Builders of model cars, aircraft and small robot joints need a standard-size digital coreless servo that turns a horn to a commanded angle and holds it there. They swap servos between models, so ours must drop into the usual bay and take the usual horns. They complain of gears that strip, of motors that overheat while holding a load, and of a neutral position that drifts as the gears wear.

The servo works dry, inside a model, in air up to 40 °C. It runs from the receiver's supply and is moved by pulses.

We are a maker of small drives. We have machining, gear cutting, pressing, plastics and electronics assembly, and suppliers for castings, forgings, powder metal, extrusions, springs, heat treatment and plating.

| Need | Target or limit |
|---|---|
| Volume | 30,000 a year |
| Stall torque at 6 V | 1.36 N m |
| Unloaded speed at 6 V | 583°/s |
| Load held for long | 1.5 kg on a 20 mm horn; 0.34 N m |
| Travel | 60° each way for 900 to 2100 µs |
| Supply | 4.8 to 6 V; about 21 W at stall |
| Mass | 70 g at most |
| Bay opening | 42 × 21 mm; the servo may go in tilted |
| Depth below the mounting plate | 30 mm at most |
| Shaft end above the plate | 16 mm at most |
| Mounting screws | pattern 48.5 × 9.8 mm, holes 4.4 mm |
| Output axis | on the centre line, 10 mm from mid-case |
| Horn | 25-tooth spline, 5.9 mm, M3 screw |
| Plug | three-way JR pattern, 2.54 mm pitch |
| Factory cost | 14 euros at most |

## Design

**1. The ratio has a narrow window**

The bay allows a case 20.5 mm wide. With 1.2 mm walls, 18.1 mm remains for the motor, so I take a bought coreless motor of 17 × 18 mm: 25,000 rpm, 1.5 ohm, 9 mN m at stall. Bridge and lead add 0.2 ohm, so the motor gives 9 × 1.5/1.7 = 7.9 mN m.

- Speed: 583°/s is 97 rpm, so the ratio may be at most 25,000/97 = 257.
- Torque: at an assumed efficiency of 0.70, it must be at least 1.36/(0.0079 × 0.70) = 246.

I choose 253.8:1, from 10:48, 11:50, 10:36 and 13:42 teeth. That gives about 1.41 N m and 591°/s.

Three meshes would save a gear, but each would need about 6.3:1. With a 10-tooth pinion the wheel has 63 teeth. That is 25 mm at module 0.4, and 18.9 mm even at module 0.3, while the cover has 18.3 mm inside. So there are four meshes.

**2. Four meshes on three lines**

The first and third gears share a centre pin, 11.19 mm from the output. The second gear stands 9.2 mm beyond it, and the motor shaft lies only 0.5 mm from the second gear's axis.

Moving the second gear sideways does not help. Its 15.4 mm wheel has 1.4 mm spare on each side, too little for its pin to pass the 3.8 mm motor pinion. I therefore put a hood over the motor pinion and stand the second pin on it. The second wheel is a cup that fits over the hood, with its teeth low and its pinion high.

**3. Tooth load decides the metals**

Sharing the losses equally, the force at each pinion's pitch radius at stall is:

| Mesh | Force | Face | Load | Pinion on wheel |
|---|---|---|---|---|
| 1 | 7.9 mN m/1.5 mm = 5.3 N | 0.8 mm | 7 N/mm | brass on 7075 |
| 2 | 35 mN m/1.65 mm = 21 N | 1.2 mm | 18 N/mm | phosphor bronze on 7075 |
| 3 | 145 mN m/2.0 mm = 73 N | 3.0 mm | 24 N/mm | tempered 42CrMo4 on 7075 |
| 4 | 478 mN m/2.6 mm = 184 N | 3.8 mm | 48 N/mm | hardened 42CrMo4 on hardened 420 |

Steel throughout would add mass and inertia in the fast wheels. Aluminium throughout would put the softer metal in the worst mesh. The three aluminium wheels are hard anodised against wear. At a form factor of 0.35, stall bends the hardened roots with 48/(0.4 × 0.35) = 340 MPa and the 7075 with 170 MPa, a third of its yield, so it strips neither.

The wheels' teeth are cut 0.045 mm thin, because moulded seats cannot hold centre distances exactly. The last mesh then has 0.06 mm of backlash, or 0.06/8.4 rad = 0.4° at the horn; seats 0.06 mm too far apart make it 0.11 mm, or 0.75°.

Except on the motor pinion, each pinion's teeth are turned down at one end and pressed into a matching toothed hole, so the teeth are the key. The hardened third pinion has a glued bronze sleeve to run on.

**4. The centre pin is slender**

It is 1.485 mm thick and spans 10.25 mm between its bushes. Taken as point loads, the tangential forces of meshes 3 and 4 bend it with about 530 N mm; over a section modulus of 0.32 mm³ that is about 1,650 MPa. The 7.1 mm sleeve spreads the load, so the true figure is lower, but hardened 100Cr6 endures only about 800 MPa in reversed bending. The pin must grow to about 1.9 mm, with the bores on it, and then pass an endurance test.

**5. Output, stop and sensing in one piece**

At stall a 20 mm horn pulls with 1.41/0.02 = 71 N, about 4.5 mm above the upper bearing's middle. With 9.15 mm between bearings, the upper one sees 71 × 13.65/9.15 = 106 N from the horn alone. Plain bushes would be cheaper, but the horn would rock as they wear. I use two 6 × 10 × 2.5 mm ball bearings. The lower one sits in a recess of the output gear, so that the hub needs only 1.6 mm below the teeth.

A potentiometer on an inner gear would be easier to place, but worn teeth would shift neutral. Mine sits under the output, and its slit tab springs into a slot of the output gear.

A post on the same gear meets two lugs in the top cover at 92° each way, before it can reach the third wheel. At a radius of 6.5 mm, stall gives 217 N on 5.4 mm², or 40 MPa on the nylon. The controller keeps to 60°.

The piece is metal injection moulded in stainless steel 420. Spline, slot, post and recess come from one tool; cut from bar, each needs its own operation. Teeth are hobbed, and both bearing seats ground, afterwards.

**6. Getting heat out at a fair cost**

Holding 0.34 N m takes about 0.85 A, so the winding makes 0.85² × 1.5 = 1.1 W. An all-plastic case is cheapest but insulates the motor. An all-aluminium case must be milled from block, or cast and then machined at every seat, which the cost limit speaks against.

So only one of the four layers is aluminium: a 12.8 mm slice of 6063-T6 extrusion with the motor seat and screw reliefs in its section. It is faced, bored to 17.06 mm, rebated for the board and anodised. Heat-sink paste fills the 0.03 mm gap.

The other three layers are PA6-GF30 mouldings with draft and side walls mostly 1.1 to 1.2 mm thick. Two 1.49 mm pegs on the top cover enter 1.5 mm holes in the deck, keeping bearings and pins in line.

**7. Board and lead**

The board carries a 5 A bridge against a 3.5 A stall. Its 3.3 V regulator leaves 1.5 V of headroom at 4.8 V. These parts are not drawn yet. The board lies in the shell's rebate, pressed home by two foam pads.

The lead is pinched in a soft TPE grommet and turns up into the board on a 4.2 mm radius, three core diameters. The potentiometer's wires lie in a loop long enough to solder the board outside.

**Making the rest**

- Gears other than the output gear: turned and hobbed; wheel holes broached.
- Pins: hardened and ground. Bushes: turned brass.
- Grommet: moulded. Label and foam: die cut.
- Bought: motor, potentiometer, bearings, screws, plug.

**Assembly**

1. Press bushes, pins, bearings and pinions into place; glue the sleeve.
2. Screw potentiometer and motor under the deck; lower it onto the shell, with paste in the motor seat.
3. Fit the first gear, second gear, output gear and third gear; grease them.
4. Fit the top cover and its two roof screws.
5. Solder the board outside, fold it in, solder the motor tags and seat the grommet.
6. Close the bottom with four 28 mm screws; add the label.

For service, the four case screws free the bottom cover and open the board. With the two roof screws out as well, the top cover lifts off the gears.

**Check against the brief**

| Target | Verdict |
|---|---|
| Volume | not shown: moulds and extrusion suit 30,000, but hobbing and assembly times are to be worked out |
| Stall torque | 1.41 N m calculated; efficiency and the thicker centre pin's strength to be tested; below 0.68 efficiency the motor must be stronger |
| Speed | 591°/s calculated without gear drag; the margin is 1%, to be tested; drag above 0.11 mN m at the motor calls for a faster one |
| Held load | 1.5 × 9.81 × 0.02 = 0.29 N m, within 0.34; heating at 40 °C to be tested |
| Travel | met: 60° commanded, stops at 92° |
| Supply | 6/1.7 = 3.5 A, 21 W: met; running at 4.8 V to be tested |
| Mass | met, 61 g of 70 g |
| Bay | met: 20.5 mm wide in 21 mm; tilted 10°, cable end first, it needs 40.5/cos 10° = 41.1 mm of the 42 mm, and the grommet's nose is through before the full length enters |
| Depth below plate | met, 26.8 mm of 30 mm with screw heads |
| Shaft above plate | met, 14.5 mm of 16 mm |
| Screws, axis, horn, plug | met as drawn: 48.5 × 9.8 mm, holes 4.4 mm; 10 mm from mid-case; 25 teeth, 5.9 mm, M3; JR, 2.54 mm |
| Cost | not costed; to be added up against 14 euros before release; served by the sawn extrusion, the moulded layers and the one-piece output gear |

A long stall at full current would put 3.5² × 1.5 = 18 W into the winding and burn the motor. The controller must therefore cut a lasting stall to the 0.85 A of long holding, which makes 1.1 W and still holds 0.34 N m; this isn't in the model yet. How soon it must cut is to be set by a heating test at 40 °C.

Some weak spots stay open. The stops have no buffer and the train no clutch, so a crash goes into the teeth; the lugs need a rubber face and the second gear a slip clutch. Flank pressure in the last mesh is an estimated 1,500 MPa at stall, to be tested, but hardened 42CrMo4 endures about 1,200: this pair needs a wider face or harder steel. The 7075 of the second and third wheels sees about 770 and 860 MPa, too much for repeated stalls. Steel wheels raise this to about 1,200, so both wheels and the pinions that drive them must be of hardened steel. There is no brake; unpowered, the horn can be turned by hand. The case is not sealed.

design.py (build123d, millimetres) builds the pieces and their assembly, and ends with product, the parts list, where each made piece names the folder of its shop programs. Its other words: bodies: what moves as one, the first standing still; joins: how the copies of a body hold; joints: a tree, each at 0 in the pose drawn; stops: copies that meet at the end of a range; couples: gears, screws, belts and cables; cables: drawn only; order: each copy with the way it comes from, and how far; show: about six seconds of the product at work; in_place: wound, tied or threaded where it sits; yearly: how many are made in a year; spec: the ratings, loads, sizes and flows of such a product; drives: what moves each axis; tools: tool points with their payload; tolerances: datums, sizes and fits that matter, by piece. Part 1 of 2:

FILE: design.py
"""Standard-size digital coreless servo: four case layers, four spur meshes, two ball bearings."""
from math import acos, cos, pi, radians, sin, tan
from typing import NamedTuple

from build123d import *


# ---- Case. The four layers share one datum: the middle of the case, at the table.
LENGTH, WIDTH, HEIGHT, CORNER_R = 40.5, 20.5, 36.5, 0.7
WALL, COVER_WALL = 1.2, 1.1
DRAFT, INNER_R = 0.6, 0.4
LEAD_IN, MOUTH = 0.3, 0.2  # chamfers: on seats, and on small holes
BOTTOM_Z = 0.3  # the servo stands on the heads of its case screws
SHELL_Z = BOTTOM_Z + 5.0
DECK_Z = SHELL_Z + 12.8
SEAM_Z = DECK_Z + 6.5
LIP_T, LIP_H, RIM_LIP_H = 0.8, 1.0, 0.8
# Where the lips run: (x0, x1) along both sides, and (end, y0, y1) along an end
RIM_LIPS = [(-15, 0.8), (5.2, 15)], [(1, -5.5, 3.4), (-1, 2.6, 5.5)]
SKIRT_LIPS = [(4.2, 7.2), (12.8, 14.6)], [(1, -5, 5)]
BOTTOM_LIPS = [(1, 13.5)], [(-1, 2.6, 5.4), (-1, -5.4, -2.6)]
LIP_PLAY = 0.1
# Two pegs of the top cover dowel it to the deck, so that the seats of bearings and pins stand in line
PEG_X, PEG_Y, PEG_D, PEG_L, PEG_PLAY, PEG_FOOT_R, PEG_PAD_R = 18.6, 5.3, 1.5, 1.7, 0.01, 1.0, 1.6


# ---- Gear train, 253.8 : 1
class Gear(NamedTuple):
    module: float
    teeth: int
    shift: float = 0
    backlash: float = 0.015
    pressure_angle: float = 20

    @property
    def pitch_d(self):
        return self.module * self.teeth

    @property
    def tip_d(self):
        return self.pitch_d + 2 * self.module * (1 + self.shift)

    @property
    def root_d(self):
        return self.pitch_d - 2 * self.module * (1.25 - self.shift)


SEAT_POSITION = 0.12  # the zone in which each moulded seat of the train lies, from that of the centre pin
WHEEL_BACKLASH = 0.045  # the wheels' teeth are cut thin, so that no mesh binds with its seats at their closest
MOTOR_PINION, WHEEL_1 = Gear(0.3, 10, 0.4, 0.02), Gear(0.3, 48, -0.4, WHEEL_BACKLASH)  # on the finest hob
PINION_1, WHEEL_2 = Gear(0.3, 11, 0.45, 0.02), Gear(0.3, 50, -0.28, WHEEL_BACKLASH)
# Tempered steel on 7075
PINION_2, WHEEL_3 = Gear(0.4, 10, 0.2, pressure_angle=25), Gear(0.4, 36, -0.2, WHEEL_BACKLASH, pressure_angle=25)
# This pair is of hardened steel
PINION_3, OUTPUT_WHEEL = Gear(0.4, 13, 0.5), Gear(0.4, 42, backlash=WHEEL_BACKLASH)


def involute(angle):
    return tan(angle) - angle


def centres(a, b):
    """The distance at which two shifted gears have only the backlash that is cut into their teeth."""
    alpha = working = radians(a.pressure_angle)
    wanted = involute(alpha) + 2 * tan(alpha) * (a.shift + b.shift) / (a.teeth + b.teeth)
    for _ in range(5):
        working -= (involute(working) - wanted) / tan(working) ** 2
    return round((a.pitch_d + b.pitch_d) / 2 * cos(alpha) / cos(working), 2)


OUTPUT_X = 10.0
CENTRE_X = OUTPUT_X - centres(PINION_3, OUTPUT_WHEEL)
SECOND_X = CENTRE_X - centres(PINION_2, WHEEL_3)
MOTOR_X = CENTRE_X - centres(MOTOR_PINION, WHEEL_1)
GEAR_ROOM, END_FLOAT, GEAR_CHAMFER = 0.25, 0.05, 0.1
GEAR_BORE, PIN_PLAY, PIN_GRIP = 1.5, 0.015, 0.015
PIN_D = GEAR_BORE - PIN_PLAY
DECK_BUSH_BORE = HOOD_SEAT_D = PIN_D - PIN_GRIP  # both pins are pressed in at their feet
SLEEVE_SEAT_D, SLEEVE_PLAY, SLEEVE_FLANGE_D, SLEEVE_FLANGE_T = 3.0, 0.02, 4.2, 0.3  # the hardened pinion is ground out and lined with bronze
BUSH_D, BUSH_H, DECK_BUSH_H, BUSH_GRIP = 4.0, 1.6, 2.15, 0.04
SPIGOT_1_D, SPIGOT_2_D, SPIGOT_3_D, SPIGOT_GRIP = 3.6, 4.1, 5.4, 0.015  # a pinion's teeth, turned down, key it in its wheel
WHEEL_1_T, WHEEL_2_T, WHEEL_3_T, OUTPUT_T = 0.8, 1.2, 3.0, 3.8
WHEEL_1_HUB_D, WHEEL_1_HUB_H = 6.0, 0.2
CUP_D, CUP_BORE, CUP_H, CUP_WEB = 10.2, 8.0, 5.4, 1.8  # the second wheel fits over the deck's hood
STEP, HEADROOM = 0.35, 0.3  # from one wheel up to the next, and over what turns
FLOOR_Z, FLOOR_T = SEAM_Z - 2.0, 1.5  # top of the deck's floor
MOTOR_TOP_Z = FLOOR_Z - 2.0  # underside of the deck's motor pad; the centre pin and its bush are pressed flush with it
GEAR_1_Z = MOTOR_TOP_Z + DECK_BUSH_H + END_FLOAT
SEAT_1, SEAT_3 = WHEEL_1_HUB_H + WHEEL_1_T, WHEEL_3_T - SLEEVE_FLANGE_T
WHEEL_2_Z = GEAR_1_Z + SEAT_1 + STEP
PINION_3_Z = WHEEL_2_Z + WHEEL_2_T + STEP
OUTPUT_WHEEL_Z = PINION_3_Z + END_FLOAT
WHEEL_3_Z = OUTPUT_WHEEL_Z + OUTPUT_T + STEP
GEAR_TOP_Z = WHEEL_3_Z + WHEEL_3_T
PINION_2_Z = WHEEL_2_Z + CUP_H - CUP_WEB
PINION_1_H = PINION_3_Z - END_FLOAT - GEAR_1_Z
PINION_2_H, PINION_3_H = GEAR_TOP_Z - PINION_2_Z, WHEEL_3_Z + SEAT_3 - PINION_3_Z
SLEEVE_L = GEAR_TOP_Z - PINION_3_Z - GEAR_CHAMFER
HIGH_BUSH_Z = GEAR_TOP_Z + 2 * END_FLOAT
CENTRE_PIN_L, SECOND_PIN_L, SECOND_PIN_Z = 13.8, 9.4, PINION_2_Z - 2.75

# ---- Output gear: wheel, shaft, spline and stop are one piece
BEARING_BORE, BEARING_D, BEARING_W = 6, 10, 2.5  # MR106
INNER_RING_D, OUTER_RING_BORE, RELIEF_H = 7.0, 8.8, 0.15
SEAT_GRIP, COVER_GRIP, SEAT_PLAY, OUTPUT_FLOAT = 0.01, 0.02, 0.01, 0.1  # the outer rings are pressed in, the inner rings slide on
POST_BAND, COVER_BAND = [-0.06, 0.02], [-0.05, 0.05]  # limits on the diameters of the two moulded bearing seats
OUTPUT_Z, OUTPUT_HUB_D, SHAFT_COLLAR_D = WHEEL_2_Z, 13.5, 6.8  # underside of the output gear
TOP_BEARING_Z, POST_Z = GEAR_TOP_Z + HEADROOM + OUTPUT_FLOAT, OUTPUT_Z + BEARING_W - RELIEF_H
SPLINE_TEETH, SPLINE_D, SPLINE_ROOT_D, SPLINE_LAND = 25, 5.9, 5.4, 0.12  # Futaba 25T horn spline: straight flanks, with a land at tip and root
SPLINE_TOP_Z, SPLINE_L, SPLINE_CHAMFER = BOTTOM_Z + 41.0, 5.2, 0.5
HORN_THREAD, HORN_PITCH, HORN_THREAD_L, HORN_DRILL_L, HORN_MOUTH_D = 3, 0.5, 5.5, 7.5, 3.6  # M3 horn screw
TAB_SLOT_W, TAB_SLOT_L, TAB_SLOT_H = 1.8, 4.2, 2.5  # takes the potentiometer's tab, and points at the stop
STOP_FROM, STOP_TO, STOP_T, STOP_H = 5.3, 7.7, 2.0, 3.2  # a post on the wheel's face
TRAVEL, STOP_ANGLE = 60, 92  # each way: commanded by 900 to 2100 us, and to the hard stops
LUG_FACE_WALL, LUG_POCKET, LUG_WALL = 1.8, 1.5, 1.2

# ---- Top cover
TAB_Z, TAB_T, TAB_SPAN, TAB_W, TAB_R = SEAM_Z + 2.2, 2.5, 54.2, 18.9, 1.6
MOUNT_X, MOUNT_Y, MOUNT_D, MOUNT_SLOT = 48.5, 9.8, 4.4, 1.6  # standard-servo mounting pattern
TAB_RIB_SPAN, TAB_RIB_W, TAB_RIB_H = 50.4, 1.2, 0.9
TAB_BLEND_R, CORNER_FACET = 0.6, 0.9
EAVE_Z, SHOULDER_Z, ROOF_Z = SEAM_Z + 7.0, SEAM_Z + 9.0, SEAM_Z + 10.8
SHOULDER_KNEE_X, SHOULDER_BLEND_R, SHOULDER_CHAMFER = -8.5, 40, 1.5
ROOF_W, ROOF_R, ROOF_BLEND_R, ROOF_LEAN, ROOF_T = 17.3, 9.15, 8, 13, 1.2
SLOPE_TOP_X, SLOPE_FOOT_X = -15.0, -19.9
PANEL_W, PANEL_FOOT_W, PANEL_MARGIN, PANEL_DEPTH, PANEL_R = 16.0, 17.2, 0.6, 0.3, 0.5
FRAME_X, FRAME_L, FRAME_W, FRAME_H, FRAME_RIM, FRAME_DEPTH = -7.7, 11.8, 16.9, 0.8, 0.55, 0.3
LABEL_L, LABEL_W, LABEL_T, LABEL_R = 10.2, 15.3, 0.2, 0.8
PAD_D, PAD_H = 4.8, 0.4
BOSS_D, CROWN_D, CROWN_H, SHAFT_HOLE_D = 12.5, 11.0, 0.2, 6.3
BOSS_Z = BOTTOM_Z + HEIGHT - CROWN_H
BOSS_RIBS, BOSS_RIB_R, BOSS_RIB_W, BOSS_RIB_H = 6, 8.4, 0.8, 0.55
EDGE_R = 0.25
BUSH_BOSS_D, GUIDE_T, GUIDE_Y = 6.0, 1.1, 7.6

# ---- Screws
ROOF_SCREW_X, ROOF_SCREW_Y, ROOF_SCREW_Z = 3.0, 8.1, ROOF_Z - 0.8
ROOF_SCREW_D, ROOF_SCREW_L, ROOF_HEAD_D, ROOF_HEAD_H = 1.7, 14, 3.2, 1.15
ROOF_SEAT_D, ROOF_BOSS_D = 3.5, 3.7
ROOF_HOLE_D, ROOF_PILOT_D = 1.9, 1.45
CASE_SCREW_X, CASE_SCREW_Y = 17.6, 8.0
CASE_SCREW_D, CASE_SCREW_L, CASE_HEAD_D, CASE_HEAD_H = 2.0, 28, 3.5, 1.3
CASE_HOLE_D, CASE_PILOT_D, CORNER_BOSS_R, PILOT_SPARE = 2.3, 1.7, 1.9, 0.7
POT_SCREW_Y, POT_SCREW_D, POT_SCREW_L, POT_HEAD_D, POT_HEAD_H = 6.6, 1.7, 4, 4.5, 1.2
MOTOR_SCREW_Y, MOTOR_SCREW_D, MOTOR_SCREW_L, MOTOR_HEAD_D, MOTOR_HEAD_H = 5.5, 1.6, 3, 3.2, 1.3  # ISO 7045
MOTOR_SCREW_Z, MOTOR_SCREW_HOLE_D, MOTOR_PAD_W = FLOOR_Z - 0.6, 1.8, 4.6

# ---- Motor and potentiometer
MOTOR_D, MOTOR_L = 17, 18
MOTOR_Z = MOTOR_TOP_Z - MOTOR_L
MOTOR_PILOT_D, MOTOR_PILOT_H, MOTOR_PILOT_PLAY, MOTOR_SHAFT_D, MOTOR_SHAFT_L = 4.6, 1.2, 0.02, 1.5, 3.5
MOTOR_THREAD_L, MOTOR_THREAD_PITCH = 2.4, 0.35
MOTOR_TAG_X, MOTOR_TAG_Y, MOTOR_TAG_H = 4.0, 3.5, 1.1
MOTOR_PINION_H, MOTOR_PINION_BORE = 2.0, MOTOR_SHAFT_D - PIN_GRIP
MOTOR_PINION_Z = MOTOR_TOP_Z + MOTOR_SHAFT_L - MOTOR_PINION_H
HOOD_D, HOOD_BORE, HOOD_ROOF_Z = 7.2, 4.4, MOTOR_TOP_Z + MOTOR_SHAFT_L + HEADROOM
POT_W, POT_H, POT_SHAFT_D, POT_PITCH, POT_PIN_X, POT_PIN_L = 10, 4, 4, 2.5, 3.0, 2.0
POT_PILOT_D, POT_PILOT_H, POT_PILOT_PLAY = 5.5, 0.9, 0.02
# The tab is slit, and its crowned halves spring into the output gear's slot: no lash, and no side load to speak of.
POT_TAB_W, POT_TAB_H, POT_TAB_SLIT, POT_TAB_PLAY, POT_TAB_GRIP = 3.2, 2.5, 0.5, 0.06, 0.08
POT_Z = FLOOR_Z - FLOOR_T - POT_H
POT_PLAY, POT_BOSS_L, POT_FENCE_T, POT_FENCE_L, POT_FENCE_H = 0.1, 4, 1, 6, 2
POT_BOSS_Z = POT_Z + 0.15  # the bosses end short, so that the heads clamp the potentiometer
POT_BOSS_PLAY = 0.25  # below the seam they stand clear of the shell's walls

# ---- Inside of the shell
MOTOR_SEAT_D, SEAT_WALL, SEAT_BLEND_R = MOTOR_D + 0.06, 1.2, 0.9
RELIEF_D, RELIEF_SLIT, SHELL_BOSS_R, SEAT_TIP_Y = 2.4, 1.6, 2.7, 5.0
SHELL_CHAMFER, REBATE_X, REBATE_R = 0.15, -0.55, 2.2
LEDGE_X, LEDGE_W, LEDGE_H = 2.8, 1.2, 1.0  # a rib on each side wall carries the board

# ---- Bottom cover
BOTTOM_T, BOTTOM_EDGE_R = 1.0, 0.6
NOTCH_X, NOTCH_Y, NOTCH_R = 15.3, 5.3, 1.8

# ---- Grommet, lead and board
FLANGE_W, FLANGE_H, FLANGE_T = 6.6, 4.4, 1.1
NOSE_W, NOSE_H, NOSE_L, TIP_W, TIP_H, NOSE_BLEND_R = 5.2, 3.0, 4.2, 5.0, 2.5, 0.4
WINDOW_W, WINDOW_H, NECK_GRIP, COLLAR_W, COLLAR_H, COLLAR_T = 5.2, 2.2, 0.2, 6.4, 3.6, 1.0
LEAD_D, LEAD_GRIP, LEAD_PINCH, LEAD_Z = 1.4, 0.1, 0.3, SHELL_Z - WINDOW_H / 2
PASSAGE_W, PASSAGE_H = 3 * LEAD_D - LEAD_GRIP, LEAD_D - LEAD_GRIP
THROAT_H = LEAD_D - LEAD_PINCH  # in neck and collar the passage narrows, and the case squeezes it onto the three cores
BEND = 3  # a wire's least radius, in diameters
BOARD_Z, BOARD_T, BOARD_PLAY, BOARD_NOTCH_R = LEAD_Z + BEND * LEAD_D, 1.0, 0.15, 1.5  # the lead turns up into the board from below
BOARD_X0, BOARD_X1, BOARD_W = REBATE_X + BOARD_PLAY, LENGTH / 2 - WALL - BOARD_PLAY, WIDTH - 2 * (WALL + BOARD_PLAY)
FOAM_X, FOAM_Y, FOAM_L, FOAM_W, FOAM_T, FOAM_R, FOAM_SQUEEZE = 7.5, 6.5, 8, 3, 3, 0.5, 0.8  # a pad under each edge of the board
FOAM_Z, FOAM_RIB_PITCH = BOARD_Z + FOAM_SQUEEZE - FOAM_T, 3.2  # each stands on three ribs
LEAD_PAD_X, LEAD_PAD_PITCH, MOTOR_PAD_X = 12.4, 2.2, 1.4
POT_PAD_X, POT_PAD_Y, POT_PAD_PITCH = 6.4, -6.5, 1.8
MOTOR_WIRE_D, POT_WIRE_D = 1.0, 0.8
LOOP_X, LOOP_R, LOOP_PITCH = 6.5, 3.4, 0.9  # the potentiometer's wires lie in one turn above the board
LEAD_HOLE_D, MOTOR_HOLE_D, POT_HOLE_D = 0.9, 0.8, 0.6
PLUG_L, PLUG_W, PLUG_T, PLUG_PITCH = 14, 7.9, 2.6, 2.54  # JR servo plug
PLUG_PLACE = Pos(35.6, -31.9, 7.0) * Rot(0, 0, 19) * Rot(0, -8, 0) * Rot(-30, 0, 0)
TIE_W, TIE_H, TIE_R, TIE_BAND, TIE_T, TIE_SKEW = 7.9, 6.4, 1.5, 2.4, 0.3, 6
TIE_PLACE = Pos(20.2, -37.7, TIE_H / 2) * Rot(0, 0, 8)
# The bundled lead's middle core: x, y, z, and how far the ribbon is rolled on edge, brown upward.
LEAD_PATH = [(30.5, -0.7, 5.3, 45), (34.6, -5.0, 5.4, 80), (36.7, -10.5, 4.7, 85), (36.3, -17.9, 4.0, 90), (33.6, -25.8, 3.6, 90),
             (27.8, -32.2, 3.4, 90), (19.9, -35.2, 3.3, 90), (12.0, -35.2, 3.1, 90), (4.5, -34.9, 3.0, 90), (-2.1, -36.8, 3.4, 90),
             (-5.6, -41.9, 4.2, 90), (-4.3, -47.2, 5.3, 90), (1.0, -49.6, 6.0, 90), (8.0, -47.3, 5.8, 90), (14.2, -42.8, 4.3, 90),
             (20.5, -40.1, 3.3, 90), (28.5, -40.0, 3.2, 90), (36.6, -42.2, 3.2, 90), (43.2, -43.0, 3.1, 90), (47.5, -39.3, 3.0, 90),
             (46.8, -33.9, 2.8, 90), (41.4, -31.5, 2.6, 90), (34.9, -33.7, 2.5, 90), (27.7, -37.0, 2.7, 90), (20.4, -38.5, 2.9, 90),
             (13.4, -41.1, 2.5, 90), (7.5, -45.4, 2.3, 90), (1.6, -47.5, 2.3, 90), (-2.8, -44.9, 2.3, 90), (-2.6, -39.8, 2.4, 90),
             (2.7, -36.9, 2.7, 90), (10.9, -37.0, 3.0, 90), (20.0, -36.9, 3.5, 90), (28.0, -34.8, 5.3, 70)]

CORNERS = [(sx * CASE_SCREW_X, sy * CASE_SCREW_Y) for sx in (1, -1) for sy in (1, -1)]
ROOF_SCREWS = [(ROOF_SCREW_X, sy * ROOF_SCREW_Y) for sy in (1, -1)]
POT_SCREWS = [(OUTPUT_X, sy * POT_SCREW_Y) for sy in (1, -1)]
MOTOR_SCREWS = [(MOTOR_X, sy * MOTOR_SCREW_Y) for sy in (1, -1)]
PEGS = [(s * PEG_X, s * PEG_Y) for s in (1, -1)]
LEAD_PADS = [(LEAD_PAD_X, k * LEAD_PAD_PITCH) for k in (-1, 0, 1)]
MOTOR_PADS = [(MOTOR_PAD_X, sy * MOTOR_TAG_Y) for sy in (1, -1)]
POT_PADS = [(POT_PAD_X + k * POT_PAD_PITCH, POT_PAD_Y) for k in (-1, 0, 1)]
ON_BASE = (Align.CENTER, Align.CENTER, Align.MIN)
FROM_END = (Align.MIN, Align.CENTER)


# ---------------------------------------------------------------- shared features
def level(z):
    return Plane.XY.offset(z)


def polar(radius, angle):
    return radius * cos(angle), radius * sin(angle)


def case_outline(inset=0):
    with BuildSketch() as outline:
        RectangleRounded(LENGTH - 2 * inset, WIDTH - 2 * inset, CORNER_R)
    return outline.sketch


def drafted(sketch, z0, z1, taper=DRAFT, rounded=0):
    """A prism that has the sketch's size at z0 and narrows toward z1, where its edge may be rounded."""
    with BuildPart() as prisms:
        for face in sketch.faces():
            with BuildPart() as prism:
                with BuildSketch(level(z0)):
                    add(face)
                extrude(amount=z1 - z0)
                if taper:
                    draft(prism.faces().filter_by(Plane.XY, reverse=True), level(z0), taper if z1 > z0 else -taper)
                if rounded:
                    fillet(prism.edges().group_by(Axis.Z)[-1 if z1 > z0 else 0], rounded)
    return prisms.part


def turned(*profile):
    """A solid of revolution about Z from (diameter, z) corners."""
    with BuildPart() as solid:
        with BuildSketch(Plane.XZ):
            with BuildLine():
                Polyline(*[(d / 2, z) for d, z in profile], close=True)
            make_face()
        revolve(axis=Axis.Z)
    return solid.part


def bore(d, z0, z1, lead=0):
    """The room of a hole that opens at z0 with a lead-in, and ends at z1."""
    way = 1 if z1 > z0 else -1
    mouth = [(d + 2 * lead, z0), (d, z0 + way * lead)] if lead else [(d, z0)]
    return turned((0, z0), *mouth, (d, z1), (0, z1))


def side_profile(*corners, blend=None):
    """A side view, drawn through the whole width; blend rounds its corner of that number."""
    with BuildPart() as solid:
        with BuildSketch(Plane.XZ) as side:
            with BuildLine():
                Polyline(*corners, close=True)
            make_face()
            if blend:
                fillet(side.vertices().sort_by_distance((*corners[blend[0]], 0))[0], blend[1])
        extrude(amount=WIDTH, both=True)
    return solid.part


def corner_bosses(radius=CORNER_BOSS_R):
    """A boss round each case screw, joined to both walls."""
    with BuildSketch() as bosses:
        for x, y in CORNERS:
            with Locations((x + radius * (1 if x > 0 else -1), y + radius * (1 if y > 0 else -1))):
                RectangleRounded(4 * radius, 4 * radius, radius)
    return bosses.sketch


def peg_bosses(radius):
    """A boss round each peg, joined to the end wall and the corner."""
    with BuildSketch() as bosses:
        for (x, y), way in zip(PEGS, (1, -1)):
            with Locations((x + way * radius, y + way * radius)):
                RectangleRounded(4 * radius, 4 * radius, radius)
    return bosses.sketch


def lip_plan(inset, thick, sides, ends):
    """Strips inside the case's outline."""
    with BuildSketch() as strips:
        for x0, x1 in sides:
            with Locations(((x0 + x1) / 2, 0)), GridLocations(0, WIDTH - 2 * inset - thick, 1, 2):
                Rectangle(x1 - x0, thick)
        for end, y0, y1 in ends:
            with Locations((end * (LENGTH / 2 - inset - thick / 2), (y0 + y1) / 2)):
                Rectangle(thick, y1 - y0)
    return strips.sketch


def lips(inset, sides, ends, seam, tip, root=None):
    """Lips that locate the next layer, from the seam to their tips; with root, the wall is thickened from there to carry them."""
    with BuildPart() as ribs:
        with BuildSketch(level(seam)):
            add(lip_plan(inset, LIP_T, sides, ends))
        extrude(amount=tip - seam)
        tips = ribs.edges().filter_by_position(Axis.Z, tip - 0.01, tip + 0.01)
        chamfer([e for e in tips if min(LENGTH / 2 - abs(e.center().X), WIDTH / 2 - abs(e.center().Y)) < inset + 0.01], LEAD_IN)
        if root:
            add(drafted(lip_plan(WALL / 2, inset + LIP_T - WALL / 2, sides, ends), seam, root, -DRAFT))
    return ribs.part


def tooth_gaps(gear):
    """All gaps of an involute gear that has a tooth on +X; their roots are round."""
    alpha = radians(gear.pressure_angle)
    base, root, outer = gear.pitch_d / 2 * cos(alpha), gear.root_d / 2, gear.tip_d / 2 + 0.02
    tooth = (gear.module * (pi / 2 + 2 * gear.shift * tan(alpha)) - gear.backlash) / gear.pitch_d

    def flank(radius, side):
        half_gap = pi / gear.teeth - tooth - involute(alpha) + involute(acos(min(base / radius, 1)))
        return polar(radius, side * half_gap)

    foot = root + gear.module / 4
    start = max(base, foot)
    with BuildSketch() as gap:
        with BuildLine():
            for side in (1, -1):
                Spline(*[flank(start + (outer - start) * share, side) for share in (0, 0.15, 0.4, 0.7, 1)])
                if foot < base:
                    Line(flank(foot, side), flank(base, side))
            ThreePointArc(flank(foot, 1), (root, 0), flank(foot, -1))
            Polyline(flank(outer, 1), (outer + gear.module, 0), flank(outer, -1))
        make_face()
    with BuildSketch() as gaps:
        with PolarLocations(0, gear.teeth, start_angle=180 / gear.teeth):
            add(gap.sketch)
    return gaps.sketch


def teeth_cutter(gear, z0, z1):
    with BuildPart() as cutter:
        with BuildSketch(level(z0)):
            add(tooth_gaps(gear))
        extrude(amount=z1 - z0)
    return cutter.part


def toothed_hole(pinion, spigot_d):
    """The broached hole of a wheel, which grips the turned-down teeth of its pinion."""
    with BuildSketch() as hole:
        Circle((spigot_d - SPIGOT_GRIP) / 2)
        add(tooth_gaps(pinion), mode=Mode.SUBTRACT)
    return hole.sketch


# ---------------------------------------------------------------- case
def roof_plan(inset=0):
    """The raised roof from above: straight along the motor end, round about the output."""
    with BuildSketch() as plan:
        with Locations((-LENGTH / 2 + WALL, 0)):
            Rectangle(LENGTH / 2 + OUTPUT_X - WALL, ROOF_W - 2 * inset, align=FROM_END)
        with Locations((OUTPUT_X, 0)):
            Circle(ROOF_R - inset)
        fillet(plan.vertices().filter_by_position(Axis.X, 0, OUTPUT_X), ROOF_BLEND_R + inset)
    return plan.sketch


def shoulders(inset=0):
    end = LENGTH / 2
    return side_profile((-end, SEAM_Z), (end, SEAM_Z), (end, EAVE_Z - inset), (end - SHOULDER_CHAMFER, SHOULDER_Z - inset),
                        (SHOULDER_KNEE_X, SHOULDER_Z - inset), (-end, EAVE_Z - inset), blend=(4, SHOULDER_BLEND_R))


def under_slope(drop=0):
    """All that lies under the sloped end of the roof, lowered by drop."""
    rise = (ROOF_Z - EAVE_Z) / (SLOPE_TOP_X - SLOPE_FOOT_X)
    foot, top = SLOPE_FOOT_X - 2, SLOPE_TOP_X + 4
    foot_z, top_z = EAVE_Z - 2 * rise - drop, ROOF_Z + 4 * rise - drop
    return side_profile((foot, SEAM_Z), (LENGTH, SEAM_Z), (LENGTH, top_z), (top, top_z), (foot, foot_z))


def cover_skin():
    """The top cover's outside, solid."""
    with BuildPart() as roof:
        add(drafted(roof_plan(), ROOF_Z, EAVE_Z - 0.3, -ROOF_LEAN))
        add(under_slope(), mode=Mode.INTERSECT)
        fillet(roof.edges().group_by(Axis.Z)[-1], EDGE_R)
    with BuildPart() as panel:
        with BuildSketch(level(EAVE_Z)) as outline:
            foot = SLOPE_FOOT_X + PANEL_MARGIN
            Polygon((foot, PANEL_FOOT_W / 2), (foot, -PANEL_FOOT_W / 2), (SLOPE_TOP_X + 1, -PANEL_W / 2), (SLOPE_TOP_X + 1, PANEL_W / 2), align=None)
            fillet(outline.vertices().group_by(Axis.X)[0], PANEL_R)
        extrude(amount=ROOF_Z - EAVE_Z + 1)
        add(under_slope(PANEL_DEPTH), mode=Mode.SUBTRACT)
    with BuildPart() as tabs:
        with BuildSketch(level(TAB_Z)) as plan:
            RectangleRounded(TAB_SPAN, TAB_W, TAB_R)
            with GridLocations(MOUNT_X, MOUNT_Y, 2, 2):
                Circle(MOUNT_D / 2, mode=Mode.SUBTRACT)
            with GridLocations(TAB_SPAN, MOUNT_Y, 2, 2):
                Rectangle(MOUNT_D, MOUNT_SLOT, mode=Mode.SUBTRACT)
            mouths = [v for v in plan.vertices() if abs(abs(v.Y) - MOUNT_Y / 2) < MOUNT_SLOT and abs(v.X) > TAB_SPAN / 2 - 0.01]
            fillet(mouths, 2 * EDGE_R)
        extrude(amount=TAB_T)
        fillet(tabs.edges().group_by(Axis.Z)[-1], EDGE_R * 0.8)
        with BuildSketch(level(TAB_Z + TAB_T)):
            RectangleRounded(TAB_RIB_SPAN, TAB_RIB_W, TAB_RIB_W / 3)
        extrude(amount=TAB_RIB_H)
        fillet(tabs.edges().group_by(Axis.Z)[-1], EDGE_R)
    with BuildPart() as boss:
        with BuildSketch(level(ROOF_Z)), PolarLocations(BOSS_RIB_R - 1.5, BOSS_RIBS):
            SlotOverall(3, BOSS_RIB_W)
        extrude(amount=BOSS_RIB_H)
        fillet(boss.edges().group_by(Axis.Z)[-1], EDGE_R)
        add(bore(BOSS_D, ROOF_Z, BOSS_Z))
        fillet(boss.edges().group_by(Axis.Z)[-1], EDGE_R)
        add(turned((0, BOSS_Z), (CROWN_D + CROWN_H, BOSS_Z), (CROWN_D, BOSS_Z + CROWN_H), (0, BOSS_Z + CROWN_H)))
    with BuildPart() as skin:
        add(drafted(case_outline(), TAB_Z, SHOULDER_Z + 1))
        add(drafted(case_outline(), TAB_Z, SEAM_Z))
        add(shoulders(), mode=Mode.INTERSECT)
        add(roof.part)
        add(panel.part, mode=Mode.SUBTRACT)
        with BuildSketch(level(SEAM_Z)), GridLocations(LENGTH, WIDTH, 2, 2):  # the corners are cut back below the tabs
            RegularPolygon(CORNER_FACET, 4)
        extrude(amount=TAB_Z - SEAM_Z, taper=DRAFT, mode=Mode.SUBTRACT)
        add(tabs.part)
        with BuildSketch(Plane.XZ), Locations((0, TAB_Z + TAB_T)):  # each tab blends into its end wall
            span = LENGTH + 2 * TAB_BLEND_R - 0.1
            Rectangle(span, TAB_BLEND_R, align=(Align.CENTER, Align.MIN))
            with Locations((0, TAB_BLEND_R)), GridLocations(span, 0, 2, 1):
                Circle(TAB_BLEND_R, mode=Mode.SUBTRACT)
        extrude(amount=TAB_W / 2 - EDGE_R, both=True)
        with Locations((OUTPUT_X, 0)):
            add(boss.part)
        with Locations((CENTRE_X, 0)):
            add(bore(PAD_D, ROOF_Z, ROOF_Z + PAD_H))
        with BuildSketch(level(ROOF_Z)), Locations((CENTRE_X, 0)):
            Rectangle(PAD_D, BOSS_RIB_W * 0.8, align=FROM_END)
        extrude(amount=PAD_H)
        with BuildSketch(level(ROOF_Z - EDGE_R)), Locations((FRAME_X, 0)):
            RectangleRounded(FRAME_L, FRAME_W, EDGE_R)
        extrude(amount=FRAME_H + EDGE_R)
        with BuildSketch(level(ROOF_Z + FRAME_H)), Locations((FRAME_X, 0)):
            RectangleRounded(FRAME_L - 2 * FRAME_RIM, FRAME_W - 2 * FRAME_RIM, EDGE_R)
        extrude(amount=-FRAME_DEPTH, mode=Mode.SUBTRACT)
        with Locations(*ROOF_SCREWS):
            add(bore(ROOF_BOSS_D, SHOULDER_Z - 0.5, ROOF_SCREW_Z))
            add(bore(ROOF_SEAT_D, ROOF_SCREW_Z, ROOF_Z + 1), mode=Mode.SUBTRACT)
    return skin.part


def stop_lugs():
    """Two cored blocks between bearing boss and side wall; at the ends of the travel the output gear's post lies flat on them."""
    with BuildSketch() as lugs:
        with Locations(Rot(0, 0, STOP_ANGLE) * Pos(STOP_FROM, STOP_T / 2)):
            Rectangle(WIDTH / 2 - STOP_FROM, LUG_FACE_WALL + LUG_POCKET + LUG_WALL, align=Align.MIN)
            with Locations((LUG_WALL, LUG_FACE_WALL)):
                Rectangle(WIDTH / 2 - STOP_FROM, LUG_POCKET, align=Align.MIN, mode=Mode.SUBTRACT)
        with Locations((CENTRE_X - OUTPUT_X, 0)):
            Circle(WHEEL_3.tip_d / 2 + 2 * GEAR_ROOM, mode=Mode.SUBTRACT)
        mirror(about=Plane.XZ)
    return lugs.sketch


def cover_room():
    """The gear room inside the top cover, round its bosses and lugs."""
    ceiling = ROOF_Z - ROOF_T
    with BuildPart() as attic:
        add(drafted(roof_plan(ROOF_T - 0.2), ceiling, SEAM_Z + 3, -2))
        fillet(attic.edges().group_by(Axis.Z)[-1], INNER_R)
        add(under_slope(ROOF_T + 2 * PANEL_DEPTH), mode=Mode.INTERSECT)
        add(drafted(case_outline(2 * COVER_WALL), SEAM_Z, ceiling), mode=Mode.INTERSECT)
    with BuildSketch() as guides:  # each roof screw runs between two ribs
        with Locations((ROOF_SCREW_X, 0)), GridLocations(ROOF_HOLE_D + GUIDE_T, 2 * GUIDE_Y + 2, 2, 2):
            Rectangle(GUIDE_T, 2)
    with BuildPart() as room:
        add(drafted(case_outline(COVER_WALL), SEAM_Z, SHOULDER_Z))
        add(shoulders(ROOF_T), mode=Mode.INTERSECT)
        add(attic.part)
        add(drafted(guides.sketch, ceiling, SEAM_Z), mode=Mode.SUBTRACT)
        with Locations(*ROOF_SCREWS):
            add(bore(ROOF_SEAT_D + 2 * LIP_T, TOP_BEARING_Z, ceiling), mode=Mode.SUBTRACT)
        add(drafted(corner_bosses(), ceiling, SEAM_Z), mode=Mode.SUBTRACT)
        add(drafted(peg_bosses(PEG_FOOT_R), SEAM_Z, ceiling, -DRAFT), mode=Mode.SUBTRACT)
        with Locations((CENTRE_X, 0), (SECOND_X, 0)):
            add(bore(BUSH_BOSS_D, HIGH_BUSH_Z + 0.1, ceiling), mode=Mode.SUBTRACT)
        with Locations((OUTPUT_X, 0)):
            add(bore(BOSS_D, TOP_BEARING_Z, ceiling), mode=Mode.SUBTRACT)
            add(drafted(stop_lugs(), WHEEL_3_Z, ceiling, 0), mode=Mode.SUBTRACT)
    return room.part


def make_top_cover():
    with BuildPart() as cover:
        add(cover_skin())
        add(cover_room(), mode=Mode.SUBTRACT)
        with Locations((OUTPUT_X, 0)):
            add(bore(BEARING_D - COVER_GRIP, TOP_BEARING_Z, TOP_BEARING_Z + BEARING_W, LEAD_IN), mode=Mode.SUBTRACT)
            add(bore(OUTER_RING_BORE, TOP_BEARING_Z, TOP_BEARING_Z + BEARING_W + RELIEF_H), mode=Mode.SUBTRACT)
            add(bore(SHAFT_HOLE_D, TOP_BEARING_Z, SPLINE_TOP_Z), mode=Mode.SUBTRACT)
        with Locations((CENTRE_X, 0), (SECOND_X, 0)):
            add(bore(BUSH_D - BUSH_GRIP, HIGH_BUSH_Z + 0.1, HIGH_BUSH_Z + BUSH_H, LEAD_IN), mode=Mode.SUBTRACT)
        for x, y in CORNERS:  # cored up to the wall
            with Locations((x, y)):
                add(bore(CASE_PILOT_D, SEAM_Z, SHOULDER_Z - ROOF_T if x > 0 else EAVE_Z - PILOT_SPARE, LEAD_IN), mode=Mode.SUBTRACT)
        with Locations(*ROOF_SCREWS):
            add(bore(ROOF_HOLE_D, EAVE_Z, ROOF_Z), mode=Mode.SUBTRACT)
        with Locations(*PEGS):
            d, tip = PEG_D - PEG_PLAY, SEAM_Z - PEG_L
            add(turned((0, tip), (d - 2 * LEAD_IN, tip), (d, tip + LEAD_IN), (d, SEAM_Z), (0, SEAM_Z)))
    return cover.part


def make_deck():
    under = FLOOR_Z - FLOOR_T
    rim, skirt = COVER_WALL + LIP_PLAY, WALL + LIP_PLAY
    tip = ROOF_SCREW_Z - ROOF_SCREW_L
    with BuildPart() as deck:
        add(drafted(case_outline(), DECK_Z, SEAM_Z))
        # Gear side: a sunk floor inside a rim that carries the top cover's lips.
        add(drafted(case_outline(rim + LIP_T), SEAM_Z, FLOOR_Z, rounded=INNER_R), mode=Mode.SUBTRACT)
        with BuildSketch(level(SEAM_Z)):
            add(corner_bosses())
            add(peg_bosses(PEG_PAD_R))
            with Locations(*ROOF_SCREWS):
                Circle(ROOF_SEAT_D / 2)
            with Locations((CENTRE_X, 0)):
                Circle(WHEEL_1.tip_d / 2 + GEAR_ROOM, mode=Mode.SUBTRACT)
            add(case_outline(WALL / 2), mode=Mode.INTERSECT)
        extrude(amount=FLOOR_Z - SEAM_Z)
        with Locations((SECOND_X, 0)):
            add(bore(WHEEL_2.tip_d + 2 * HEADROOM, SEAM_Z, WHEEL_2_Z - STEP - HEADROOM), mode=Mode.SUBTRACT)
        add(lips(rim, *RIM_LIPS, SEAM_Z, SEAM_Z + RIM_LIP_H))
        with Locations(*PEGS):
            add(bore(PEG_D, SEAM_Z, SEAM_Z - PEG_L - HEADROOM, GEAR_CHAMFER), mode=Mode.SUBTRACT)
        # Motor side: a skirt, with bosses for the screws and a pocket for the potentiometer.
        add(drafted(case_outline(WALL), DECK_Z, under, rounded=INNER_R), mode=Mode.SUBTRACT)
        with BuildSketch(level(DECK_Z)):
            add(corner_bosses())
            add(case_outline(WALL / 2), mode=Mode.INTERSECT)
        extrude(amount=under - DECK_Z)
        with BuildSketch(level(under)), Locations(*ROOF_SCREWS):
            Circle(ROOF_SEAT_D / 2)
        extrude(amount=tip - PILOT_SPARE - 0.9 - under)
        with BuildSketch(level(under)), Locations((OUTPUT_X, 0)), GridLocations(0, POT_W + 2 * POT_PLAY + POT_BOSS_L, 1, 2):
            RectangleRounded(ROOF_SEAT_D, POT_BOSS_L, 0.6)
        extrude(amount=POT_BOSS_Z - under)
        with BuildSketch(level(DECK_Z)):
            add(case_outline())
            add(case_outline(WALL + POT_BOSS_PLAY), mode=Mode.SUBTRACT)
        extrude(amount=POT_BOSS_Z - DECK_Z, mode=Mode.SUBTRACT)
        with BuildSketch(level(under)), Locations((OUTPUT_X, 0)), GridLocations(POT_W + 2 * POT_PLAY + POT_FENCE_T, 0, 2, 1):
            Rectangle(POT_FENCE_T, POT_FENCE_L)
        extrude(amount=-POT_FENCE_H)
        add(lips(skirt, *SKIRT_LIPS, DECK_Z, DECK_Z - LIP_H, under))
        # The motor's face is screwed against a pad; its pinion stands under the hood that holds the second pin.
        with BuildSketch(level(under)):
            with Locations((MOTOR_X, 0)):
                Circle(HOOD_D / 2)
                SlotCenterToCenter(2 * MOTOR_SCREW_Y, MOTOR_PAD_W, rotation=90)
            with Locations((CENTRE_X, 0)):
                Circle(BUSH_BOSS_D / 2)
        extrude(amount=MOTOR_TOP_Z - under)
        with BuildSketch(level(FLOOR_Z)):
            with Locations((SECOND_X, 0)):
                Circle(HOOD_D / 2)
            with Locations((CENTRE_X, 0)):
                Circle(WHEEL_1.tip_d / 2 + GEAR_ROOM - 0.08, mode=Mode.SUBTRACT)
        extrude(amount=PINION_2_Z - END_FLOAT - FLOOR_Z, taper=DRAFT)
        with Locations((MOTOR_X, 0)):
            add(bore(MOTOR_PILOT_D + MOTOR_PILOT_PLAY, MOTOR_TOP_Z, MOTOR_TOP_Z + MOTOR_PILOT_H + RELIEF_H, LEAD_IN), mode=Mode.SUBTRACT)
            add(bore(HOOD_BORE, MOTOR_TOP_Z, HOOD_ROOF_Z), mode=Mode.SUBTRACT)
        with Locations(*MOTOR_SCREWS):
            add(bore(MOTOR_HEAD_D + LEAD_IN, FLOOR_Z, MOTOR_SCREW_Z), mode=Mode.SUBTRACT)
            add(bore(MOTOR_SCREW_HOLE_D, MOTOR_SCREW_Z, MOTOR_TOP_Z), mode=Mode.SUBTRACT)
        with Locations((SECOND_X, 0)):
            add(bore(HOOD_SEAT_D, PINION_2_Z - END_FLOAT, SECOND_PIN_Z, 0.15), mode=Mode.SUBTRACT)
        with Locations((CENTRE_X, 0)):
            add(bore(BUSH_D - BUSH_GRIP, FLOOR_Z, MOTOR_TOP_Z, LEAD_IN), mode=Mode.SUBTRACT)
        # The lower bearing sits on a hollow post round the potentiometer's shaft; the post's foot centres the potentiometer.
        post_d = BEARING_BORE - SEAT_PLAY
        with Locations((OUTPUT_X, 0)):
            add(turned((0, FLOOR_Z), (INNER_RING_D, FLOOR_Z), (INNER_RING_D, OUTPUT_Z), (post_d, OUTPUT_Z),
                       (post_d, POST_Z - LEAD_IN), (post_d - 2 * LEAD_IN, POST_Z), (0, POST_Z)))
            add(turned((0, under), (POT_SHAFT_D + 0.3, under), (POT_SHAFT_D + 0.2, POST_Z), (0, POST_Z)), mode=Mode.SUBTRACT)
            add(bore(POT_PILOT_D + POT_PILOT_PLAY, under, under + POT_PILOT_H + RELIEF_H, LEAD_IN), mode=Mode.SUBTRACT)
        with Locations(*CORNERS):
            add(bore(CASE_HOLE_D, DECK_Z, SEAM_Z, MOUTH), mode=Mode.SUBTRACT)
        with Locations(*ROOF_SCREWS):
            add(bore(ROOF_PILOT_D, SEAM_Z, tip - PILOT_SPARE, MOUTH), mode=Mode.SUBTRACT)
        with Locations(*POT_SCREWS):
            add(bore(ROOF_PILOT_D, POT_BOSS_Z, POT_Z + POT_SCREW_L + PILOT_SPARE, MOUTH), mode=Mode.SUBTRACT)
    return deck.part


def shell_section(seat_d=MOTOR_SEAT_D):
    """The extruded section: board room with its ledges, motor seat open toward the end wall, and a relief at each screw."""
    with BuildSketch() as room:
        with Locations((MOTOR_X, 0)):
            Rectangle(LENGTH / 2 - WALL - MOTOR_X, WIDTH - 2 * WALL, align=FROM_END)
            Circle(MOTOR_SEAT_D / 2 + SEAT_WALL, mode=Mode.SUBTRACT)
        fillet(room.vertices().group_by(Axis.X)[0], SEAT_BLEND_R)
        add(corner_bosses(SHELL_BOSS_R), mode=Mode.SUBTRACT)
        with Locations((LEDGE_X, 0)), GridLocations(0, WIDTH - 2 * WALL, 1, 2):
            RectangleRounded(LEDGE_W, 2 * LEDGE_H, INNER_R, mode=Mode.SUBTRACT)
    with BuildSketch() as section:
        add(case_outline())
        add(room.sketch, mode=Mode.SUBTRACT)
        with Locations((MOTOR_X, 0)):
            Circle(seat_d / 2, mode=Mode.SUBTRACT)
        with Locations((-LENGTH / 2 + WALL, 0)):
            Rectangle(RELIEF_SLIT, 2 * CASE_SCREW_Y, align=FROM_END, mode=Mode.SUBTRACT)
            Rectangle(4, 2 * SEAT_TIP_Y, align=FROM_END, mode=Mode.SUBTRACT)
        with Locations(*CORNERS):
            Circle(RELIEF_D / 2, mode=Mode.SUBTRACT)
        for side in (1, -1):
            with Locations(Pos(CASE_SCREW_X, side * CASE_SCREW_Y) * Rot(0, 0, -side * 135)):
                Rectangle(SHELL_BOSS_R + 1, RELIEF_SLIT, align=FROM_END, mode=Mode.SUBTRACT)
    return section.sketch


def make_shell():
    with BuildPart() as shell:
        with BuildSketch(level(SHELL_Z)):
            add(shell_section())
        extrude(amount=DECK_Z - SHELL_Z)
        ends = shell.faces().filter_by(Plane.XY)
        chamfer([edge for face in ends for edge in face.outer_wire().edges()], SHELL_CHAMFER)
        with Locations((MOTOR_X, 0)):
            add(bore(MOTOR_SEAT_D - 1, DECK_Z, DECK_Z - 1, 0.5 + LEAD_IN), mode=Mode.SUBTRACT)
        with BuildSketch(level(SHELL_Z)), Locations((REBATE_X, 0)):  # this rebate locates the board on all four sides; the foam presses it home
            RectangleRounded(LENGTH / 2 - WALL - REBATE_X, WIDTH - 2 * WALL, REBATE_R, align=FROM_END)
        extrude(amount=BOARD_Z + BOARD_T - SHELL_Z, mode=Mode.SUBTRACT)
    return shell.part


def grommet_notch():
    with BuildPart() as notch:
        with Locations((LENGTH / 2, 0, LEAD_Z)):
            Box(2 * WALL + 1, WINDOW_W, WINDOW_H)
    return notch.part

def make_bottom_cover():
    floor = BOTTOM_Z + BOTTOM_T
    with BuildSketch() as notches:
        with GridLocations(2 * NOTCH_X + 8, 2 * NOTCH_Y + 8, 2, 2):
            RectangleRounded(8, 8, NOTCH_R)
    with BuildSketch() as pads:
        with GridLocations(2 * NOTCH_X + 8, 2 * NOTCH_Y + 8, 2, 2):
            RectangleRounded(8 + 2 * BOTTOM_T, 8 + 2 * BOTTOM_T, NOTCH_R + BOTTOM_T)
    with BuildPart() as room:
        add(drafted(case_outline(WALL), SHELL_Z, floor, rounded=INNER_R))
        add(drafted(pads.sketch, floor, CASE_HEAD_H + BOTTOM_T, 0), mode=Mode.SUBTRACT)
        add(drafted(corner_bosses(), floor, SHELL_Z), mode=Mode.SUBTRACT)
    with BuildPart() as cover:
        add(drafted(case_outline(), SHELL_Z, BOTTOM_Z, 1, BOTTOM_EDGE_R))
        add(drafted(notches.sketch, BOTTOM_Z, CASE_HEAD_H, 15), mode=Mode.SUBTRACT)
        add(room.part, mode=Mode.SUBTRACT)
        add(lips(WALL + LIP_PLAY, *BOTTOM_LIPS, SHELL_Z, SHELL_Z + LIP_H, floor))
        with BuildSketch(level(FOAM_Z)), Locations((FOAM_X, 0)), GridLocations(FOAM_RIB_PITCH, 2 * FOAM_Y, 3, 2):
            Rectangle(LIP_T, FOAM_W + LIP_T)
        extrude(amount=floor - FOAM_Z, taper=-DRAFT)
        with Locations(*CORNERS):
            add(bore(CASE_HOLE_D, CASE_HEAD_H, SHELL_Z), mode=Mode.SUBTRACT)
        add(grommet_notch(), mode=Mode.SUBTRACT)
    return cover.part


def make_label():
    with BuildPart() as label:
        with BuildSketch():
            RectangleRounded(LABEL_L, LABEL_W, LABEL_R)
        extrude(amount=LABEL_T)
    return label.part


def lead_passage(to):
    with BuildPart() as passage:
        with BuildSketch(Plane.YZ):
            SlotOverall(PASSAGE_W, PASSAGE_H)
        extrude(amount=to)
        with BuildSketch(Plane.YZ):
            RectangleRounded(PASSAGE_W - LEAD_GRIP, THROAT_H, THROAT_H / 2 - 0.05)
        extrude(amount=-WALL - 0.05 - COLLAR_T)
    return passage.part


def make_grommet():
    """Its origin lies in the case's end face, on the lead."""
    with BuildPart() as grommet:
        with BuildSketch(Plane.YZ):
            RectangleRounded(FLANGE_W, FLANGE_H, 0.4)
        extrude(amount=FLANGE_T)
        fillet(grommet.edges().group_by(Axis.X)[-1], EDGE_R)
        with BuildSketch(Plane.YZ.offset(FLANGE_T)):
            RectangleRounded(NOSE_W, NOSE_H, 0.5)
        with BuildSketch(Plane.YZ.offset(FLANGE_T + NOSE_L)):
            RectangleRounded(TIP_W, TIP_H, 0.5)
        loft()
        root = grommet.edges().filter_by_position(Axis.X, FLANGE_T - 0.01, FLANGE_T + 0.01)
        fillet([e for e in root if abs(e.center().Y) < NOSE_W / 2 + 0.01 and abs(e.center().Z) < NOSE_H / 2 + 0.01], NOSE_BLEND_R)
        with BuildSketch(Plane.YZ):
            Rectangle(WINDOW_W + NECK_GRIP, WINDOW_H + NECK_GRIP)
        extrude(amount=-WALL - 0.05)
        with BuildSketch(Plane.YZ.offset(-WALL - 0.05)):
            RectangleRounded(COLLAR_W, COLLAR_H, 0.4)
        extrude(amount=-COLLAR_T)
        add(lead_passage(FLANGE_T + NOSE_L), mode=Mode.SUBTRACT)
    return grommet.part


# ---------------------------------------------------------------- gears
def pinion_profile(gear, height, spigot_d, seat):
    """The outside of a pinion's blank, with the spigot for its wheel at z = 0."""
    c, tip = GEAR_CHAMFER, gear.tip_d
    return [(spigot_d - 4 * c, 0), (spigot_d, 2 * c), (spigot_d, seat), (tip, seat), (tip, height - c), (tip - 2 * c, height)]


def chamfered_bore(d, height):
    """The corners of a through bore, from the top down."""
    c = GEAR_CHAMFER
    return [(d + 2 * c, height), (d, height - c), (d, c), (d + 2 * c, 0)]


def pinion(gear, height, spigot_d, seat, bore_d=GEAR_BORE):
    with BuildPart() as part:
        add(turned(*pinion_profile(gear, height, spigot_d, seat), *chamfered_bore(bore_d, height)))
        add(teeth_cutter(gear, 0, height), mode=Mode.SUBTRACT)
    return part.part


def make_first_pinion():
    return pinion(PINION_1, PINION_1_H, SPIGOT_1_D, SEAT_1)


def make_second_pinion():
    return pinion(PINION_2, PINION_2_H, SPIGOT_2_D, CUP_WEB)


def make_third_pinion():
    return pinion(PINION_3, PINION_3_H, SPIGOT_3_D, SEAT_3, SLEEVE_SEAT_D)


def make_sleeve():
    with BuildPart() as sleeve:
        c, d, shoulder = GEAR_CHAMFER, SLEEVE_SEAT_D - SLEEVE_PLAY, SLEEVE_L - SLEEVE_FLANGE_T
        add(turned((d - 2 * c, 0), (d, c), (d, shoulder), (SLEEVE_FLANGE_D, shoulder), (SLEEVE_FLANGE_D, SLEEVE_L), *chamfered_bore(GEAR_BORE, SLEEVE_L)))
    return sleeve.part


def make_motor_pinion():
    with BuildPart() as part:
        c, tip = GEAR_CHAMFER, MOTOR_PINION.tip_d
        add(turned((tip, 0), (tip, MOTOR_PINION_H - c), (tip - 2 * c, MOTOR_PINION_H), *chamfered_bore(MOTOR_PINION_BORE, MOTOR_PINION_H)))
        add(teeth_cutter(MOTOR_PINION, 0, MOTOR_PINION_H), mode=Mode.SUBTRACT)
    return part.part


def hole_mouth(pinion, z, way):
    """The lead-in of a toothed hole that opens at z and runs toward way."""
    return turned((0, z), (pinion.root_d + 2 * LEAD_IN, z), (0, z + way * (pinion.root_d / 2 + LEAD_IN)))


def make_first_wheel():
    with BuildPart() as wheel:
        add(turned((0, 0), (WHEEL_1_HUB_D, 0), (WHEEL_1_HUB_D, WHEEL_1_HUB_H), (WHEEL_1.tip_d, WHEEL_1_HUB_H), (WHEEL_1.tip_d, SEAT_1), (0, SEAT_1)))
        add(teeth_cutter(WHEEL_1, 0, SEAT_1), mode=Mode.SUBTRACT)
        extrude(toothed_hole(PINION_1, SPIGOT_1_D), amount=SEAT_1, mode=Mode.SUBTRACT)
        add(hole_mouth(PINION_1, SEAT_1, -1), mode=Mode.SUBTRACT)
    return wheel.part


def make_second_wheel():
    with BuildPart() as wheel:
        add(turned((0, 0), (WHEEL_2.tip_d, 0), (WHEEL_2.tip_d, WHEEL_2_T), (CUP_D, WHEEL_2_T),
                   (CUP_D, CUP_H - LEAD_IN), (CUP_D - 2 * LEAD_IN, CUP_H), (0, CUP_H)))
        add(bore(CUP_BORE, 0, CUP_H - CUP_WEB, LEAD_IN), mode=Mode.SUBTRACT)
        add(teeth_cutter(WHEEL_2, 0, WHEEL_2_T), mode=Mode.SUBTRACT)
        extrude(toothed_hole(PINION_2, SPIGOT_2_D), amount=CUP_H, mode=Mode.SUBTRACT)
        add(hole_mouth(PINION_2, CUP_H, -1), mode=Mode.SUBTRACT)
    return wheel.part


def make_third_wheel():
    with BuildPart() as wheel:
        c, tip = GEAR_CHAMFER, WHEEL_3.tip_d
        add(turned((0, 0), (tip - 2 * c, 0), (tip, c), (tip, WHEEL_3_T), (0, WHEEL_3_T)))
        add(teeth_cutter(WHEEL_3, 0, WHEEL_3_T), mode=Mode.SUBTRACT)
        extrude(toothed_hole(PINION_3, SPIGOT_3_D), amount=WHEEL_3_T, mode=Mode.SUBTRACT)
        add(hole_mouth(PINION_3, 0, 1), mode=Mode.SUBTRACT)
    return wheel.part


# Heights on the output gear, from its underside
RECESS, TEETH_FROM = BEARING_W + RELIEF_H, OUTPUT_WHEEL_Z - OUTPUT_Z
TEETH_TO, COLLAR_TO, SHAFT_L = TEETH_FROM + OUTPUT_T, TOP_BEARING_Z - OUTPUT_FLOAT - OUTPUT_Z, SPLINE_TOP_Z - OUTPUT_Z
JOURNAL_TO, SPLINE_FROM = COLLAR_TO + BEARING_W, SHAFT_L - SPLINE_L
JOURNAL_D, RECESS_D = BEARING_BORE - SEAT_PLAY, BEARING_D - SEAT_GRIP


def spline_grooves():
    with BuildSketch() as groove:
        tip, root = (polar(SPLINE_D / 2, pi / SPLINE_TEETH - SPLINE_LAND / SPLINE_D), (SPLINE_ROOT_D / 2, SPLINE_LAND / 2))
        half = [root, tip, (tip[0] + MOUTH, tip[1])]
        Polygon(*[(x, -y) for x, y in half], *half[::-1], align=None)
    with BuildPart() as grooves:
        with BuildSketch(level(SPLINE_FROM)), PolarLocations(0, SPLINE_TEETH):
            add(groove.sketch)
        extrude(amount=SPLINE_L)
    return grooves.part


def output_blank(stock=0):
    """The output gear without teeth and thread; stock is left on the diameters of its two bearing seats."""
    with BuildPart() as blank:
        c, tip, journal = GEAR_CHAMFER, OUTPUT_WHEEL.tip_d, JOURNAL_D + stock
        add(turned((0, 0), (OUTPUT_HUB_D, 0), (OUTPUT_HUB_D + c, TEETH_FROM), (tip - 2 * c, TEETH_FROM), (tip, TEETH_FROM + c), (tip, TEETH_TO),
                   (SHAFT_COLLAR_D, TEETH_TO), (SHAFT_COLLAR_D - c / 2, COLLAR_TO), (journal, COLLAR_TO), (journal, JOURNAL_TO), (SPLINE_D, JOURNAL_TO + MOUTH),
                   (SPLINE_D, SHAFT_L - SPLINE_CHAMFER), (SPLINE_D - 2 * SPLINE_CHAMFER, SHAFT_L), (0, SHAFT_L)))
        with BuildSketch(level(TEETH_TO)), Locations((STOP_FROM, 0)):
            RectangleRounded(STOP_TO - STOP_FROM, STOP_T, EDGE_R, align=FROM_END)
        extrude(amount=STOP_H)
        fillet([e for e in blank.edges().filter_by_position(Axis.Z, TEETH_TO - 0.01, TEETH_TO + 0.01) if abs(e.center().X) < STOP_TO + 0.01], MOUTH)
        add(spline_grooves(), mode=Mode.SUBTRACT)
        add(bore(RECESS_D - stock, 0, BEARING_W, LEAD_IN + stock / 2), mode=Mode.SUBTRACT)
        add(bore(OUTER_RING_BORE, 0, RECESS), mode=Mode.SUBTRACT)
        with BuildSketch(level(RECESS)):
            RectangleRounded(TAB_SLOT_L, TAB_SLOT_W, INNER_R)
        extrude(amount=TAB_SLOT_H, mode=Mode.SUBTRACT)
        chamfer(blank.faces().filter_by(Plane.XY).filter_by_position(Axis.Z, RECESS - 0.01, RECESS + 0.01)[0].inner_wires()[0].edges(), LEAD_IN)
    return blank.part


def make_output_gear():
    with BuildPart() as gear:
        add(output_blank())
        add(teeth_cutter(OUTPUT_WHEEL, TEETH_FROM, TEETH_TO), mode=Mode.SUBTRACT)
        add(bore(HORN_THREAD, SHAFT_L, SHAFT_L - HORN_THREAD_L, (HORN_MOUTH_D - HORN_THREAD) / 2), mode=Mode.SUBTRACT)
        add(bore(HORN_THREAD - HORN_PITCH, SHAFT_L, SHAFT_L - HORN_DRILL_L), mode=Mode.SUBTRACT)
    return gear.part


def pin_bush(bore_d, height):
    with BuildPart() as bush:
        add(turned((0, 0), (BUSH_D - 2 * LEAD_IN, 0), (BUSH_D, LEAD_IN), (BUSH_D, height), (0, height)))
        add(bore(bore_d, height, 0, MOUTH), mode=Mode.SUBTRACT)
    return bush.part


def make_bush():
    return pin_bush(GEAR_BORE, BUSH_H)


def make_deck_bush():
    return pin_bush(DECK_BUSH_BORE, DECK_BUSH_H)


def pin(d, length):
    with BuildPart() as part:
        Cylinder(d / 2, length, align=ON_BASE)
        chamfer(part.edges().filter_by(GeomType.CIRCLE), MOUTH)
    return part.part


def make_centre_pin():
    return pin(PIN_D, CENTRE_PIN_L)


def make_second_pin():
    return pin(PIN_D, SECOND_PIN_L)


# ---------------------------------------------------------------- bought parts
def make_inner_ring():
    with BuildPart() as ring:
        add(turned((BEARING_BORE, 0), (INNER_RING_D, 0), (INNER_RING_D, BEARING_W), (BEARING_BORE, BEARING_W)))
        chamfer(ring.edges().filter_by(GeomType.CIRCLE).group_by(SortBy.RADIUS)[0], RELIEF_H)
    return ring.part


def make_outer_ring():
    with BuildPart() as ring:
        inside, sunk = INNER_RING_D + 0.05, 0.15
        add(turned((inside, sunk), (OUTER_RING_BORE, sunk), (OUTER_RING_BORE, 0), (BEARING_D - 2 * sunk, 0), (BEARING_D, sunk), (BEARING_D, BEARING_W - sunk),
                   (BEARING_D - 2 * sunk, BEARING_W), (OUTER_RING_BORE, BEARING_W), (OUTER_RING_BORE, BEARING_W - sunk), (inside, BEARING_W - sunk)))
    return ring.part


def make_screw(d, length, head_d, head_h):
    """A screw with a cross-recessed pan head."""
    with BuildPart() as screw:
        Cylinder(head_d / 2, head_h, align=ON_BASE)
        fillet(screw.edges().sort_by(Axis.Z)[-1], head_h * 0.6)
        add(turned((0, 0), (d, 0), (d, d / 4 - length), (0.7 * d, -length), (0, -length)))
        for plane in (Plane.XZ, Plane.YZ):
            with BuildSketch(plane):
                Polygon((-0.55 * d, head_h), (-0.15 * d, head_h / 5), (0.15 * d, head_h / 5), (0.55 * d, head_h), align=None)
            extrude(amount=d / 8, both=True, mode=Mode.SUBTRACT)
    return screw.part


def make_motor():
    """Steel tube, fixed inner magnet and brush cap; the origin is the middle of its front face."""
    with BuildPart() as motor:
        sleeve, back = MOTOR_SHAFT_D + 0.04, -MOTOR_L
        add(turned((sleeve, back), (MOTOR_D - 0.6, back), (MOTOR_D, back + 0.3), (MOTOR_D, -0.5), (MOTOR_D - 1, 0), (MOTOR_PILOT_D, 0),
                   (MOTOR_PILOT_D, MOTOR_PILOT_H - 0.2), (MOTOR_PILOT_D - 0.4, MOTOR_PILOT_H), (sleeve, MOTOR_PILOT_H), (sleeve, -13),
                   (12.8, -13), (12.8, -1.8), (15, -1.8), (15, -15), (3.2, -15), (3.2, back + 0.8), (sleeve, back + 0.8)))
        with BuildSketch(), GridLocations(0, 2 * MOTOR_SCREW_Y, 1, 2):
            Circle(MOTOR_SCREW_D / 2)
        extrude(amount=-MOTOR_THREAD_L, mode=Mode.SUBTRACT)
        with BuildSketch(level(back)), Locations((MOTOR_TAG_X, 0)), GridLocations(0, 2 * MOTOR_TAG_Y, 1, 2):
            Rectangle(0.4, 1.6)
        extrude(amount=-MOTOR_TAG_H)
    return motor.part
